**Three-port capsule filter for photoresist**

**Who needs it and why**
- Chip plants need a last filter before the coater's dispense nozzle. Particles and gels that pass become defects.
- It is a throwaway capsule with inlet, outlet and vent on top, changed whole when it clogs.

**Targets**
- 30,000 a year; factory cost at most 40 dollars.
- Rating 0.05 µm, the customers' qualified grade; filter area at least 1,600 cm².
- Flow up to 0.5 L/min at 20 mPa·s.
- Coater's limits at 25 °C: 0.39 MPa at the inlet, 0.27 MPa across a clogged filter. Surroundings 5 to 40 °C.
- Air leaves by the vent without crossing the filter. Few corners where resist stands.
- Wetted surfaces withstand resist, PGMEA and ethyl lactate, and shed no metal, pigment or glue.
- Changed by one gloved person in two minutes, without tools. Seals are renewed with it.
- At most 90 x 85 x 140 mm with ports covered for transit, and 250 g dry. It stands on a bench.
- Room for 65 x 15 mm of print.

**Fit to the coater**
- Datum: inlet axis; 0° is the direction in which the capsule slides into its holder.
- Plain spigots, 12 mm long, point down: inlet 12.7 mm at the datum; outlet 12.7 mm at 25.3 mm and 38°; vent 9.5 mm at 25.3 mm and -52°. They may arrive 1 mm off centre.
- The holder has two rails of 1.5 mm stainless sheet, 64 mm apart. They carry parallel edges 70 mm apart and 2.8 mm thick, up to a stop 28 mm past the datum.
- The port mouths lie 19.2 mm above the rails' top faces, in one plane within 0.2 mm.
- The capsule must bear 260 N pushing it down onto the rails.

**Maker**
- A mid-sized filtration firm with a cleanroom, machining, several kinds of plastics moulding, extrusion, joining and test benches. It buys media, seals, films, metalwork and tooling outside.

---

**What the coater does to the capsule**

Pressure tries to burst the shell (0.39 MPa), crush the filter (0.27 MPa) and push the capsule off its spigots. That last thrust is 0.39 x (2 x 126.7 + 70.9 mm²) = 126 N, so the brief's 260 N is about double. For lasting load I hold average stress in the plastic to 6 MPa.

**Decisions**

1. **HDPE throughout the wetted mouldings.** It withstands the solvents, needs no pigment and welds to itself, so no glue is wetted. PFA is the alternative. The roughly 165 g of HDPE mouldings would weigh about 165 x 2.15/0.95 = 373 g in PFA, over the 250 g limit. At some 40 dollars a kilo, that is 15 dollars of resin against a 40 dollar cost aim.

2. **A pleated cylinder.** A plain cylinder 54 mm across and 72 mm long has only 122 cm². I use 92 pleats, 14 mm deep and 72 mm long between their seals: 92 x 2 x 14 x 72 = 185,000 mm², or 1,850 cm². At the core each pleat has 0.89 mm of circumference for two 0.3 mm sheets, so there is little room for more.

3. **Flow from outside to inside, fed from the bottom.** Feeding the core and filtering outward needs no feed tube, but puts the pressure on the outer cage. With a 1.5 mm wall and 6.1 mm rings at 12.6 mm pitch, that cage would see 0.27 x 27.7 x 12.6/(1.5 x 6.1) = 10 MPa. It would also leave the rim vent on the clean side. Instead a tube takes resist from the central inlet through the core to 2.7 mm above the floor. The capsule fills upward and drives its air ahead of it.

4. **A thick core and a light cage.** The core is 26 mm across with a 2.8 mm wall. Its rings see 0.27 x 13 x 6.09/(2.8 x 3.3) = 2.3 MPa. The cage only keeps the folds in order.

5. **Passages wider than the feed bore.** The tube's bore is 8 mm at its ends and 7.05 mm at its waist, or 39 mm². There is about 64 mm² under its mouth, 185 mm² past the bottom end cap, 170 mm² up the core and 125 mm² through the top end cap. At 0.5 L/min and 20 mPa·s the tube costs 8 x 0.02 x 0.0905 x 8.3e-6/(π x 0.0035⁴), about 0.25 kPa.

6. **A domed bowl.** A flat 3.5 mm floor would see 0.75 x 0.39 x 31.4²/3.5² = 24 MPa at its edge. A crown of R55 sees 0.39 x 55/(2 x 3.5) = 3.1 MPa, and an R10 knuckle leads it into the wall. The wall is thinnest just under the collar: 0.39 x 32.7/2.9 = 4.4 MPa. A ring round the dome lets the capsule stand.

7. **A ribbed box for the head.** A plain 4 mm deck, 55 mm across, would see 0.75 x 0.39 x 27.5²/4² = 14 MPa at its edge. Ribs and channel walls 10.5 mm deep, closed by the top end cap, make it a box. The pockets between them stay dry, so no resist stands there.

8. **Both roofs climb.** The clean channel's ceiling rises 2.5° to the outlet. On the dirty side, a groove round the element's top rises 0.6° to the vent, so bubbles go there without crossing the membrane.

9. **Glands in two pieces.** A 15.4 mm groove behind a 12.9 mm bore is an undercut of 1.25 mm a side. It would need a collapsing core, with parting lines across the seal. An open counterbore and a separate retainer need neither. Standard rings of 12.42 x 1.78 and 9.25 x 1.78 mm are squeezed about 23% and fill 76% of the gland. Pushed to the stop and against one rail, the capsule stands up to 1.4 mm off the datum, so a spigot 1 mm off the other way is 2.4 mm from its socket's axis. A 1.5 mm lead-in and 0.1 mm of play would fall 0.8 mm short, so the lead-in is 2.5 mm. The rims left round the three mouths have 92 mm² and would see 260/92 = 2.8 MPa.

10. **The flange follows the holder.** It is 70 mm wide and 2.8 mm thick at its edges, above a 62 mm neck that passes between the rails with 1 mm to spare a side. Its nose ends 1 mm short of the stop. So the capsule can follow spigots that arrive 1 mm off centre; a 63 mm neck would let it shift only 0.5 mm a side, and a nose at the stop not at all. With 130 N a side at a lever of 4 mm, the average stress is 130 x 4 x 6/(70 x 2.8²) = 5.7 MPa. A raised grip at the operator's end serves gloved fingers.

11. **Push-in caps and a film label.** LDPE plugs are held by the O-rings and pulled by a tab. The label is 75 x 18 mm.

**Making 30,000 a year without touching the wetted faces**

Turning the shells would leave tool marks and swarf, so all our own pieces but the label are injection moulded.

- Bowl: hot-tip gate under the floor, no trimming; its pip stays 0.3 mm off the bench.
- Head: sockets, ribs and channel lie along the pull; two slides form the underside of the flange.
- End caps: moulded with a flat bed, later melted round the pleats. Two pins meet in the feed tube.
- Core and cage: four side slides and two core pins, so each window opens along its slide.
- Retainers: parted under the flange, edge gated.
- Shipping caps: thin, even wall, with no parting line on the nose.
- Label: die-cut PET film with its own adhesive.
- Bought: pleated 0.05 µm PTFE membrane between HDPE webs, and EPDM O-rings.

**Closing it from the inside out**

1. Wash and dry the mouldings.
2. Slide the pleats over the core, then the cage over the pleats.
3. Melt the bottom end cap's bed and press it on, with its tube up the core. Do the same with the top end cap, flush with the tube's end.
4. Weld the top end cap and tube to the head in one infrared stroke. Test these joints while they can be reached.
5. Weld on the bowl. Test for leaks and bubble point, flush and dry.
6. Lay in the O-rings, push the retainers home and fuse their seams from outside.
7. Push in the caps, apply the label and bag.

**Check against the brief**

- Volume: to be tested; moulding suits it, but mould and welder cycle times have yet to be set against 30,000 a year.
- Cost: not costed, so the 40 dollars isn't shown; bought parts, moulding, welding and testing must be priced. HDPE, glands without undercuts and an untrimmed gate serve it.
- Rating 0.05 µm: medium bought to that grade; capsule to be tested.
- Filter area: met, 1,850 cm² against 1,600.
- Flow: the narrowest passage, the feed tube, costs 0.25 kPa of the 270 kPa allowed across the filter; the membrane's own drop is to be tested.
- 0.39 MPa: to be tested. Average stresses stay under 6 MPa, but local peaks are estimated at 8 MPa at the shell weld's root and 9 MPa in the gas groove. There a 63 mm neck would give 8 MPa, but the 62 mm neck lengthens the lever from the skirt's middle from 3.5 to 4 mm: 8 x 4/3.5 = 9 MPa. Both peaks must first be checked against HDPE's creep strength in resist, and the sections thickened if they exceed it.
- 0.27 MPa across the filter: core rings at 2.3 MPa; whole element to be tested.
- 5 to 40 °C: to be tested. HDPE is weaker at 40 °C, so the pressure rating stands at 25 °C.
- Venting and standing resist: to be tested by priming and flushing.
- Wetted materials: to be tested for extraction and O-ring swelling. No metal or glue is wetted and the mouldings are unpigmented, but the O-rings are black EPDM. If they shed carbon black, a compound without it must replace them.
- Two-minute change without tools: to be tested. Seals renewed: met.
- Size: met, about 80 x 75 x 127 mm with caps, against 90 x 85 x 140. Mass: met, 190 g against 250. Stands on a bench: met, on a ring 66 mm across.
- Ports covered: met. Print area: met, 75 x 18 mm against 65 x 15.
- Spigots, rails and mouth height: met as drawn, with sockets 14.7 mm deep for 12 mm spigots, edges 70 x 2.8 mm, a 62 mm neck between rails 64 mm apart, and mouths 27.7 - 8.5 = 19.2 mm above the rails. Spigots 1 mm off centre: met as drawn. The capsule can shift 1 mm toward either rail and toward the stop, and lead-in and play catch a spigot 2.6 mm off its socket's axis, against 2.4 mm at worst. One plane within 0.2 mm: to be tested after fusing the retainers; pressure is estimated to part the mouths by 0.07 mm.
- 260 N: to be tested. The 5.7 MPa is an average, and stress gathers where the neck comes nearest the rails. The ports' thrust also acts about 11 mm ahead of the datum, toward the nose. The peak has to be worked out before release; if it is too high, the flange needs more gussets.

Trade-offs I accept:
- The feed tube carries dirty resist through the clean core, so its hidden weld must be tested on every capsule.
- A spigot lying against one side of its 0.1 mm play changes the squeeze to about 18% on one side and 29% on the other.
- The draft of its two pins narrows the feed bore from 8 mm to 7.05 mm at the waist.

design.py (build123d, millimetres) builds the pieces and their assembly, and ends with product, the parts list, where each made piece names the folder of its shop programs. Its other words: bodies: what moves as one, the first standing still; joins: how the copies of a body hold; joints: a tree, each at 0 in the pose drawn; holds_by: the pair that keeps a setting, or hand, or load; stops: copies that meet at the end of a range; order: each copy with the way it comes from, and how far; show: about six seconds of the product at work; set: formed after fitting; comes_out: pulls right out; yearly: how many are made in a year; spec: the ratings, loads, sizes and flows of such a product.

FILE: design.py
"""Three-port photoresist capsule filter: a pleated element welded into an HDPE shell."""
from functools import cache
from math import cos, degrees, radians, sin, sqrt, tan

from build123d import *


DRAFT, DEEP_DRAFT = 1, 0.6
SLOPE, DEEP_SLOPE = tan(radians(DRAFT)), tan(radians(DEEP_DRAFT))
FIT, PLAY = 0.2, 0.1  # a side: where one moulding locates another, and round a spigot
ON_BASE = (Align.CENTER, Align.CENTER, Align.MIN)

# Bowl
FOOT_R, FOOT_T, FOOT_FILLET = 34.7, 2.3, 1.5
COLLAR_R, COLLAR_Z, COLLAR_RAMP = 36.2, 87, 1.5
JOINT_Z, BEAD_R, BEAD_H = 97.5, 37.6, 2
BORE_R, WELD_R, TRAP_H = 32.8, 33.2, 6  # the bore flares into an open trap for the inner weld bead
DISH_Z, FLOOR, CROWN_R, KNUCKLE_R = 0.8, 3.5, 55, 10  # dished end inside a standing ring
GATE_R, GATE_Z = 1, 0.3  # the pip that the hot-tip gate leaves stays clear of the bench

# Head; heights from the weld face
SKIRT_R, SHOULDER_Z, SHOULDER_FILLET = 36.8, 6, 3.5
NECK_R, NECK_WALL = 31, 3.5  # 1 mm a side between the rails, to follow the spigots
FLANGE_Z, FLANGE_T, FLANGE_W, FLANGE_NOSE, FLANGE_TAIL, FLANGE_CORNER = 8.5, 2.8, 70, 27, 42.5, 2.5  # the nose ends 1 mm short of the stop
GRIP_T, GRIP_H, GRIP_L, GRIP_RETURN = 3, 3.7, 68, 11
GUSSET_T, GUSSET_H, GUSSET_R, GUSSET_ANGLE = 1.6, 5, 41, 52
RING_R, RING_T, RING_Z = 32.5, 2.5, 18.3
DECK_Z, DECK_T = 14.5, 4
RIBS, RIB_T = 6, 2.2  # ribs and channel walls, welded to the top end cap; the outlet channel stands for one rib
GAS_R, GAS_H, GAS_TILT, CHANNEL_TILT = 30, 2.6, 0.6, 2.5  # the gas groove climbs to the vent, the channel to the outlet
PORT_PITCH, OUTLET_ANGLE, VENT_ANGLE, PORT_Z = 25.3, 38, -52, 27.7
# Sockets: outside, O-ring groove, manifold spigot, passage
PORT = (19.2, 15.4, 12.7, 8)  # AS568-014 ring on a plain 1/2 inch spigot
VENT = (15.4, 12.2, 9.5, 4.5)  # AS568-012 ring on a plain 3/8 inch spigot
PORT_RING, VENT_RING, CORD = 12.42, 9.25, 1.78
GLAND_Z, GLAND_W, POCKET_Z = 20.5, 2.4, 13
RETAINER_T, LEAD_IN = 2, 2.5  # a retainer forms each socket's mouth and the outer wall of its gland
SOCKET_Z = PORT_Z - RETAINER_T

# Element: resist runs down the feed tube, over the floor, up round the cage, in through the pleats and up the core
END_R, END_T, LIP_H, LIP_T = 30.5, 2.5, 3, 1.3
BED, POT = 1.05, 2  # each end cap's bed over the pleats' ends: as moulded, and once they have pushed its melt up
FEED_R, NOZZLE_L = 6, 9.5  # the feed tube, and its end under the bottom end cap
LUGS, LUG_W, LUG_R = 4, 3, 31.2
PACK_L, PLEATS, MEDIA_T = 76, 92, 0.3
CORE_R, CORE_T, CAGE_R, CAGE_T = 13, 2.8, 29.2, 1.5
# Windows: degrees wide, columns in a quarter, height, rows
CORE_WINDOWS, CAGE_WINDOWS = (24, 2, 3, 12), (14, 4, 7, 6)
PACK_Z = JOINT_Z - END_T - PACK_L
WAIST = (PACK_L / 2 - POT) * DEEP_SLOPE
EYE_R = CORE_R - CORE_T - FIT - LIP_T  # the filtrate's way through the top end cap

# Shipping caps and label
CAP_T, CAP_BRIM, CAP_DEPTH = 0.8, 0.9, 9
TAB_L, TAB_W, BAR_L, BAR_R = 3.5, 6, 7, 1
INLET_TAB, OUTLET_TAB, VENT_TAB = 61, 22, VENT_ANGLE
LABEL_L, LABEL_H, LABEL_T, LABEL_CORNER = 75, 18, 0.1, 1.5
LABEL_Z, LABEL_START = 52.5, -68
LABEL_R = FOOT_R + (LABEL_Z + LABEL_H) * DEEP_SLOPE
LABEL_ARC = degrees(LABEL_L / (LABEL_R + LABEL_T / 2))


def polar(r, angle, z=0):
    return Vector(r * cos(radians(angle)), r * sin(radians(angle)), z)


# Inlet, outlet and vent: sizes, distance from the axis, angle
SOCKETS = [(PORT, 0, 0), (PORT, PORT_PITCH, OUTLET_ANGLE), (VENT, PORT_PITCH, VENT_ANGLE)]


def ports(z):
    return [polar(r, angle, JOINT_Z + z) for _, r, angle in SOCKETS]


def turned(*corners):
    """A solid of revolution from corners (r, z) or (r, z, fillet)."""
    with BuildPart() as body:
        with BuildSketch(Plane.XZ) as section:
            Polygon(*[c[:2] for c in corners], align=None)
            for r, z, radius in (c for c in corners if len(c) == 3):
                fillet(section.vertices().sort_by_distance((r, z))[0], radius)
        revolve(axis=Axis.Z)
    return body.part


def make_bowl():
    bore, centre_z = FOOT_R - FOOT_T, DISH_Z + FLOOR + CROWN_R
    wall_r = BORE_R - (JOINT_Z - PACK_Z) * SLOPE
    knuckle = (wall_r, centre_z - sqrt(CROWN_R ** 2 - wall_r ** 2))
    root = (bore, centre_z - sqrt((CROWN_R + FLOOR) ** 2 - bore ** 2))
    bead = (BEAD_R - 0.1, JOINT_Z - BEAD_H / 2)
    with BuildPart() as bowl:
        with BuildSketch(Plane.XZ) as section:
            with BuildLine():
                Polyline(root, (bore + 0.2, 0), (FOOT_R, 0), (FOOT_R + COLLAR_Z * DEEP_SLOPE, COLLAR_Z),
                         (COLLAR_R, COLLAR_Z + COLLAR_RAMP), (COLLAR_R + 0.2, JOINT_Z - BEAD_H - 0.5), bead,
                         (BEAD_R, JOINT_Z), (WELD_R, JOINT_Z), (BORE_R, JOINT_Z - TRAP_H), knuckle)
                TangentArc((0, DISH_Z + FLOOR), knuckle, tangent=(1, 0))
                Polyline((0, DISH_Z + FLOOR), (0, GATE_Z), (GATE_R, GATE_Z), (GATE_R, DISH_Z))
                TangentArc((GATE_R, DISH_Z), root, tangent=(1, 0))
            make_face()
            for corner, radius in (((FOOT_R, 0), FOOT_FILLET), (bead, 1), (knuckle, KNUCKLE_R), (root, 0.8)):
                fillet(section.vertices().sort_by_distance(corner)[0], radius)
        revolve(axis=Axis.Z)
    return bowl.part


def socket_bore(groove, spigot):
    """Spigot pocket, and the open counterbore that takes the O-ring and its retainer."""
    pocket = spigot / 2 + PLAY
    return turned((0, POCKET_Z), (pocket, POCKET_Z), (pocket + (GLAND_Z - POCKET_Z) * DEEP_SLOPE, GLAND_Z), (groove / 2, GLAND_Z),
                  (groove / 2 + (SOCKET_Z - GLAND_Z) * DEEP_SLOPE, SOCKET_Z), (0, SOCKET_Z))


def spoke(start, end, angle, width, height, taper):
    """A round-ended bar along a radius, standing on the weld face."""
    with BuildPart() as bar:
        with BuildSketch(), Locations(polar((start + end) / 2, angle)):
            SlotCenterToCenter(end - start, width, rotation=angle)
        extrude(amount=height, taper=taper)
    return bar.part


def head_hollows():
    """What is cored out under the deck. The top end cap shuts the pockets and the outlet channel"""
    room_r, ceiling_z, taper = NECK_R - NECK_WALL, DECK_Z - DECK_T, POCKET_Z * SLOPE
    port_r, vent_r = PORT[3] / 2, VENT[3] / 2
    outlet_at = room_r - port_r - 2 * FIT
    with BuildPart() as pockets:  # they stay dry
        add(turned((0, 0), (room_r, 0), (room_r - taper, ceiling_z, 1), (0, ceiling_z)))
        for r, at in ((EYE_R, (0, 0)), (vent_r + 2 * taper, polar(PORT_PITCH, VENT_ANGLE))):
            with Locations(at):
                Cone(r + RIB_T, r + RIB_T + taper, POCKET_Z, align=ON_BASE, mode=Mode.SUBTRACT)
        add(spoke(0, room_r, OUTLET_ANGLE, 2 * (port_r + taper + RIB_T), POCKET_Z, -DEEP_DRAFT), mode=Mode.SUBTRACT)
        for n in range(1, RIBS):
            add(spoke(EYE_R, GAS_R, OUTLET_ANGLE + n * 360 / RIBS, RIB_T, POCKET_Z, -DEEP_DRAFT), mode=Mode.SUBTRACT)
    with BuildPart() as channel:  # from the core, round the inlet's boss, to the outlet
        Cone(EYE_R, EYE_R - taper, POCKET_Z, align=ON_BASE)
        add(spoke(0, outlet_at, OUTLET_ANGLE, 2 * (port_r + taper), POCKET_Z, DRAFT))
        Cone(FEED_R, FEED_R + taper, POCKET_Z, align=ON_BASE, mode=Mode.SUBTRACT)
        split(bisect_by=Plane((0, 0, ceiling_z - 0.5), z_dir=polar(-tan(radians(CHANNEL_TILT)), OUTLET_ANGLE, 1)), keep=Keep.BOTTOM)
    groove = turned((GAS_R - PLAY, -GAS_H), (WELD_R + PLAY, -GAS_H), (WELD_R - PLAY, GAS_H, 2.2), (GAS_R + PLAY, GAS_H, 0.5))
    with BuildPart() as hollows:
        add([pockets.part, channel.part])
        # Gas groove round the element's top, its notch into the vent, and the three passages
        add(groove.rotate(Axis((0, 0, 0), polar(1, VENT_ANGLE - 90)), GAS_TILT))
        add(spoke(PORT_PITCH, GAS_R - 1, VENT_ANGLE, 2 * (vent_r + taper), GAS_H + 0.7, DRAFT))
        for r, at in ((port_r - taper, (0, 0)), (port_r, polar(outlet_at, OUTLET_ANGLE)), (vent_r, polar(PORT_PITCH, VENT_ANGLE))):
            with Locations(at):
                Cone(r + taper, r, POCKET_Z, align=ON_BASE)
    return hollows.part


def make_head():
    flange_top = FLANGE_Z + FLANGE_T
    with BuildPart() as grip:  # a raised edge that turns both corners of the handle
        with BuildSketch(Plane((FIT - FLANGE_TAIL + GRIP_RETURN, 0, flange_top))) as edge:
            Rectangle(GRIP_RETURN, GRIP_L, align=(Align.MAX, Align.CENTER))
            Rectangle(GRIP_RETURN - GRIP_T, GRIP_L - 2 * GRIP_T, align=(Align.MAX, Align.CENTER), mode=Mode.SUBTRACT)
            fillet(edge.vertices(), 1.3)
        extrude(amount=GRIP_H, taper=DRAFT)
        fillet(grip.edges().group_by(Axis.Z)[-1], 1)
    with BuildPart() as head:
        # Guard ring and deck
        add(turned((0, SHOULDER_Z), (RING_R, SHOULDER_Z), (RING_R - 0.2, RING_Z, 0.6), (RING_R - RING_T, RING_Z, 0.6),
                   (RING_R - RING_T - 0.1, DECK_Z, 0.8), (0, DECK_Z)))
        # The flange lies on the rails of the manifold's holder, stainless sheet 1.5 thick
        with BuildSketch(Plane.XY.offset(SHOULDER_Z)), Locations(((FLANGE_NOSE - FLANGE_TAIL) / 2, 0)):
            RectangleRounded(FLANGE_NOSE + FLANGE_TAIL, FLANGE_W, FLANGE_CORNER)
        extrude(amount=flange_top - SHOULDER_Z, taper=DRAFT)
        add(grip.part)
        for angle in (GUSSET_ANGLE, -GUSSET_ANGLE):
            with BuildSketch(Plane.XZ.rotated((0, 0, angle))):
                Polygon((NECK_R, flange_top), (GUSSET_R, flange_top), (NECK_R, flange_top + GUSSET_H), align=None)
            extrude(amount=GUSSET_T / 2, both=True)
        for (outside, *_), r, angle in SOCKETS:
            with BuildSketch(Plane.XY.offset(SHOULDER_Z)), Locations(polar(r, angle)):
                Circle(outside / 2 + (PORT_Z - SHOULDER_Z) * DEEP_SLOPE)
            extrude(amount=SOCKET_Z - SHOULDER_Z, taper=DEEP_DRAFT)
        for side in (-1, 1):  # the underside is drafted toward both long edges
            split(bisect_by=Plane((0, side * FLANGE_W / 2, FLANGE_Z), z_dir=(0, -side * DEEP_SLOPE, 1)))
        # Weld bead, skirt, shoulder and neck
        add(turned((0, 0), (BEAD_R, 0), (BEAD_R - 0.1, BEAD_H / 2, 1), (SKIRT_R, BEAD_H), (SKIRT_R - 0.4, SHOULDER_Z, SHOULDER_FILLET),
                   (NECK_R, SHOULDER_Z + 0.5, 0.8), (NECK_R, flange_top), (0, flange_top)))
        add(head_hollows(), mode=Mode.SUBTRACT)
        for (_, groove, spigot, _), r, angle in SOCKETS:
            with Locations(polar(r, angle)):
                add(socket_bore(groove, spigot), mode=Mode.SUBTRACT)
    return head.part


def retainer(socket):
    """Its flange lies on the socket, z = 0. Its nose backs the O-ring, and its bore guides the spigot."""
    outside, groove, spigot, _ = socket
    bore, tip = spigot / 2 + PLAY, GLAND_Z + GLAND_W - SOCKET_Z
    return turned((bore, tip), (groove / 2 - PLAY / 2, tip), (groove / 2 + PLAY / 2, 0), (outside / 2 + RETAINER_T * DEEP_SLOPE, 0),
                  (outside / 2, RETAINER_T), (bore + LEAD_IN, RETAINER_T), (bore, 0))


def make_port_retainer():
    return retainer(PORT)


def make_vent_retainer():
    return retainer(VENT)


def end_cap(bed, corner):
    """A ring whose two closed lips locate cage and core and dam the melt. The pleats end at z = 0."""
    inner, outer = EYE_R + LIP_T, CAGE_R + FIT
    return turned((EYE_R, -END_T), corner, (END_R - LIP_H * SLOPE, LIP_H), (outer + FIT, LIP_H), (outer, bed),
                  (inner, bed), (inner - FIT, LIP_H), (EYE_R + PLAY, LIP_H))


def top_end_cap(bed):
    return end_cap(bed, (END_R + END_T * SLOPE, -END_T))


def bottom_end_cap(bed):
    """It carries the feed tube, which meets the inlet's boss and ends just over the bowl's lowest point."""
    top, tip, hub = PACK_L + END_T, -END_T - NOZZLE_L, EYE_R + LIP_T / 2
    with BuildPart() as cap:
        add(end_cap(bed, (END_R + END_T * SLOPE, -END_T, END_T - 0.1)))
        add(turned((0, tip), (FEED_R, tip, 1), (FEED_R + NOZZLE_L * SLOPE, -END_T, 1), (hub, -END_T), (hub, POT),
                   (FEED_R + top * DEEP_SLOPE, POT, 1), (FEED_R, top), (0, top)))
        add(tube_bore(PORT[3] / 2, tip, top), mode=Mode.SUBTRACT)
        with BuildSketch(), PolarLocations(LUG_R, LUGS):  # centre the element in the bowl
            RectangleRounded(LUG_W / 2, LUG_W, 0.5, align=(Align.MAX, Align.CENTER))
        extrude(amount=POT)
    return cap.part


def potted(moulding):
    """The end cap once its melted bed has risen round pleats, core and cage."""
    with BuildPart() as cap:
        add(moulding(POT))
        for piece in (make_core(), make_cage(), make_pleat_pack()):
            add(piece, mode=Mode.SUBTRACT)
    return cap.part


def make_bottom_end_cap():
    return potted(bottom_end_cap)


def make_top_end_cap():
    return potted(top_end_cap)


def tube_bore(r, start, end):
    """Drafted from both ends."""
    half = (end - start) / 2
    return turned((0, start), (r, start), (r - half * DEEP_SLOPE, start + half), (r, end), (0, end))


@cache
def perforated_tube(r, wall, windows):
    """Both ends are closed rings, tapered to lead the pleats in. The windows open in four directions: the far side of each is radial, the near side drafted."""
    arc, columns, height, rows = windows
    bore, lead = r - wall, wall / 4
    inner, outer, step = bore - 2 * WAIST, r + 1, 90 / columns
    pitch = (PACK_L - 2 * LIP_H - height) / (rows - 1)
    levels = [LIP_H + height / 2 + n * pitch for n in range(rows)]
    end = [(bore, POT), (bore + lead, 0), (r - lead, 0), (r, POT)]
    with BuildPart() as row:
        with BuildSketch():
            for middle in (step * (n + 0.5) for n in range(columns // 2)):
                near, far = polar(inner, middle - arc / 2), middle + arc / 2
                Polygon(near, near + polar(2 * wall + 2, -2 * DRAFT), polar(outer, far), polar(inner, far), align=None)
            mirror(about=Plane.XZ)
        extrude(amount=height / 2, both=True)
        with BuildSketch(Plane.XZ), Locations((r, 0)):
            Trapezoid(height, r, 90 - DRAFT, rotation=90)
        extrude(amount=r, both=True, mode=Mode.INTERSECT)
    with BuildPart() as tube:
        add(turned(*end, *[(x, PACK_L - z) for x, z in reversed(end)], (bore - WAIST, PACK_L / 2)))
        with Locations(*[(0, 0, z) for z in levels]), PolarLocations(0, 4):
            add(row.part, mode=Mode.SUBTRACT)
    return tube.part


def make_core():
    return perforated_tube(CORE_R, CORE_T, CORE_WINDOWS)


def make_cage():
    return perforated_tube(CAGE_R, CAGE_T, CAGE_WINDOWS)


@cache
def make_pleat_pack():
    # Membrane and both support webs as one sheet
    root, crest = CORE_R + PLAY, CAGE_R - CAGE_T - WAIST - PLAY
    half = 180 / PLEATS

    def folds(root_r, root_w, crest_r, crest_w):
        """One face of the sheet: a zigzag whose folds are sharp, or flat over twice their w."""
        return [polar(r, (2 * k + step) * half + side * degrees(w / r)) for k in range(PLEATS)
                for step, r, w in ((0, root_r, root_w), (1, crest_r, crest_w)) for side in ((-1, 1) if w else (0,))]

    with BuildPart() as pack:
        with BuildSketch():
            Polygon(*folds(root + MEDIA_T, 0, crest, MEDIA_T), align=None)
            Polygon(*folds(root, MEDIA_T, crest - MEDIA_T, 0), align=None, mode=Mode.SUBTRACT)
        extrude(amount=PACK_L)
    return pack.part


def o_ring(bore):
    with BuildPart() as ring:
        Torus((bore + CORD) / 2, CORD / 2)
    return ring.part


def make_port_o_ring():
    return o_ring(PORT_RING)


def make_vent_o_ring():
    return o_ring(VENT_RING)


def shipping_cap(socket):
    """A hollow plug: its brim lies on the socket's mouth, z = 0, and the O-ring grips its nose. The tab folds up to pull."""
    outside, _, spigot, _ = socket
    brim, top = outside / 2 + CAP_BRIM, spigot / 2
    tip = top - CAP_DEPTH * DEEP_SLOPE
    with BuildPart() as cap:
        add(turned((0, -CAP_DEPTH), (tip, -CAP_DEPTH, 1.3), (top, 0, 0.4), (brim, 0), (brim, CAP_T, 0.3), (top - CAP_T, CAP_T, 1),
                   (tip - CAP_T, CAP_T - CAP_DEPTH, 0.5), (0, CAP_T - CAP_DEPTH)))
        with BuildSketch(), Locations((brim + (TAB_L - CAP_BRIM) / 2, 0)):
            Rectangle(TAB_L + CAP_BRIM, TAB_W)
        extrude(amount=CAP_T)
        with Locations(Location((brim + TAB_L, BAR_L / 2, CAP_T / 2), (90, 0, 0))):
            add(turned((0, 0), (BAR_R, 0, 0.8), (BAR_R, BAR_L, 0.8), (0, BAR_L)))
    return cap.part


def make_port_cap():
    return shipping_cap(PORT)


def make_vent_cap():
    return shipping_cap(VENT)


def make_label():
    with BuildPart() as label:
        with BuildSketch(Plane.XZ), Locations((LABEL_R, 0)):
            Rectangle(LABEL_T, LABEL_H, align=Align.MIN)
        revolve(axis=Axis.Z, revolution_arc=LABEL_ARC)
        fillet(label.edges().sort_by(SortBy.LENGTH)[:4], LABEL_CORNER)
    return label.part


if __name__ == "__main__":
    port_ring, port_retainer, port_cap = make_port_o_ring(), make_port_retainer(), make_port_cap()
    glands, seats, mouths = ports(GLAND_Z + CORD / 2), ports(SOCKET_Z), ports(PORT_Z)
    assembly = Compound(children=[
        Location((0, 0, 0)) * make_bowl(),  # Bowl-1
        Location((0, 0, JOINT_Z)) * make_head(),  # Head-1
        Location((0, 0, PACK_Z)) * make_bottom_end_cap(),  # Bottom end cap-1
        Location((0, 0, PACK_Z)) * make_core(),  # Core-1
        Location((0, 0, PACK_Z)) * make_pleat_pack(),  # Pleat pack-1
        Location((0, 0, PACK_Z)) * make_cage(),  # Cage-1
        Location((0, 0, PACK_Z + PACK_L), (180, 0, 0)) * make_top_end_cap(),  # Top end cap-1
        *[Location(at) * port_ring for at in glands[:2]],  # Port O-ring
        Location(glands[2]) * make_vent_o_ring(),  # Vent O-ring-1
        *[Location(at) * port_retainer for at in seats[:2]],  # Port retainer
        Location(seats[2]) * make_vent_retainer(),  # Vent retainer-1
        Location(mouths[0], (0, 0, INLET_TAB)) * port_cap,  # Port cap-1
        Location(mouths[1], (0, 0, OUTLET_TAB)) * port_cap,  # Port cap-2
        Location(mouths[2], (0, 0, VENT_TAB)) * make_vent_cap(),  # Vent cap-1
        Location((0, 0, LABEL_Z), (0, 0, LABEL_START)) * make_label(),  # Label-1
    ])

UP, DOWN = [0, 0, 1], [0, 0, -1]
CAPS = [("inlet cap", "Port cap-1", "Port O-ring-1"), ("outlet cap", "Port cap-2", "Port O-ring-2"), ("vent cap", "Vent cap-1", "Vent O-ring-1")]
RETAINERS = ["Port retainer-1", "Port retainer-2", "Vent retainer-1"]
CAP_LIFT = 20
inlet, outlet, vent = ports(POCKET_Z + 2)
product = {
    "name": "Three-port photoresist capsule filter",
    "yearly": 30000,
    "pieces": {
        # Bowl and head are unpigmented and translucent, so that the O-rings show through the sockets
        "Bowl": {"folder": "bowl", "material": "HDPE", "finish": "#e6e8e0 plastic"},
        "Head": {"folder": "head", "material": "HDPE", "finish": "#e6e8e0 plastic"},
        # The end caps are moulded with a flat bed, which is melted and flows round the pleats as they are fitted
        "Bottom end cap": {"folder": "bottom_end_cap", "material": "HDPE", "finish": "white plastic", "set": True},
        "Top end cap": {"folder": "top_end_cap", "material": "HDPE", "finish": "white plastic", "set": True},
        "Core": {"folder": "core", "material": "HDPE", "finish": "white plastic"},
        "Cage": {"folder": "cage", "material": "HDPE", "finish": "white plastic"},
        "Port retainer": {"folder": "port_retainer", "material": "HDPE", "finish": "#e6e8e0 plastic"},
        "Vent retainer": {"folder": "vent_retainer", "material": "HDPE", "finish": "#e6e8e0 plastic"},
        "Port cap": {"folder": "port_cap", "material": "LDPE", "finish": "clear"},
        "Vent cap": {"folder": "vent_cap", "material": "LDPE", "finish": "clear"},
        "Label": {"folder": "label", "material": "PET", "finish": "#ffffff plastic"},
        "Pleat pack": {"bought": "pleated filter medium, porous PTFE membrane 0.05 um between HDPE support webs, 54.4 x 26.2 x 76, 1850 cm2",
                       "material": "HDPE", "finish": "white plastic", "grams": 22},  # HDPE is the webs; the membrane is PTFE
        "Port O-ring": {"bought": f"ORING {PORT_RING}x{CORD}", "material": "rubber EPDM", "finish": "black rubber"},
        "Vent O-ring": {"bought": f"ORING {VENT_RING}x{CORD}", "material": "rubber EPDM", "finish": "black rubber"},
    },
    "bodies": {"capsule": ["Bowl-1", "Head-1"], **{name: [cap] for name, cap, _ in CAPS}},
    "joins": [
        # Each end cap's bed is melted by infrared and pressed on: webs, core and cage fuse with it, and the membrane is embedded
        *[[piece, end, "weld"] for piece in ("Core-1", "Pleat pack-1", "Cage-1") for end in ("Bottom end cap-1", "Top end cap-1")],
        # Plain infrared butt welds, lined up by the welder's nests: top end cap and feed tube in one stroke, then the bowl
        # Both strokes close up by 0.6, so the element keeps its place in the bowl; that travel isn't drawn
        *[[piece, "Head-1", "weld"] for piece in ("Top end cap-1", "Bottom end cap-1", "Bowl-1")],
        # Each retainer is pushed home, which sets the gland's width, and a hot ring fuses its seam from outside
        *[[piece, "Head-1", "weld"] for piece in RETAINERS],
        ["Label-1", "Bowl-1", "glue"],  # self-adhesive film, with an adhesive for polyolefins
    ],
    "joints": [{"name": name, "type": "slide", "on": "capsule", "moves": name, "at": at, "axis": UP, "range": [0, CAP_LIFT],
                "comes_out": True, "holds_by": [ring, cap]} for (name, cap, ring), at in zip(CAPS, ports(PORT_Z))],
    "stops": [{"joint": name, "at": 0, "between": [cap, mouth]} for (name, cap, _), mouth in zip(CAPS, RETAINERS)],
    "order": [
        {"group": "element", "steps": [
            {"put": ["Core-1"]},
            {"put": ["Pleat pack-1"], "from": UP, "travel": PACK_L + 5},
            {"put": ["Cage-1"], "from": UP, "travel": PACK_L + 5},
            {"put": ["Bottom end cap-1"], "from": DOWN, "travel": PACK_L + 10},
            {"put": ["Top end cap-1"], "from": UP, "travel": 15}]},
        {"put": ["Head-1"]},
        {"put": ["@element"], "from": DOWN, "travel": 25},
        {"put": ["Bowl-1"], "from": DOWN, "travel": JOINT_Z},
        {"put": [ring for _, _, ring in CAPS], "from": UP, "travel": 15},
        {"put": RETAINERS, "from": UP, "travel": 15},
        *[{"put": [cap], "from": UP, "travel": CAP_LIFT} for _, cap, _ in CAPS],
        {"put": ["Label-1"], "from": polar(1, LABEL_START + LABEL_ARC / 2), "travel": 30},
    ],
    "show": [*[{"move": {name: CAP_LIFT}, "seconds": 1.3} for name, _, _ in CAPS], {"move": {name: 0 for name, _, _ in CAPS}, "seconds": 2}],
    "spec": {
        "size": [80, 75, 126], "grams": 190, "bar": 3.9, "range_c": [5, 40],
        "wetted": ["Bowl-1", "Head-1", "Bottom end cap-1", "Top end cap-1", "Core-1", "Cage-1", "Pleat pack-1", *[ring for _, _, ring in CAPS]],
        "meets": ["photoresist", "PGMEA", "ethyl lactate"],
        "mates": [*[["Head-1", f"manifold spigot {sizes[2]}", at, UP] for (sizes, _, _), at in zip(SOCKETS, ports(PORT_Z))],
                  ["Head-1", f"holder rails {FLANGE_W}", [0, 0, JOINT_Z + FLANGE_Z], DOWN]],
        # In use the 260 N push on the sockets and pass through the flange into the holder's rails
        "loads": [{"in": "Bowl-1", "bar": 3.9}, {"in": "Head-1", "bar": 3.9}, {"on": "Head-1", "newtons": 260, "way": DOWN}],
        "flows": [{"of": "photoresist", "bar": 3.9, "in": inlet, "out": outlet}, {"of": "photoresist", "bar": 3.9, "in": inlet, "out": vent, "bore": 4}],
    },
}
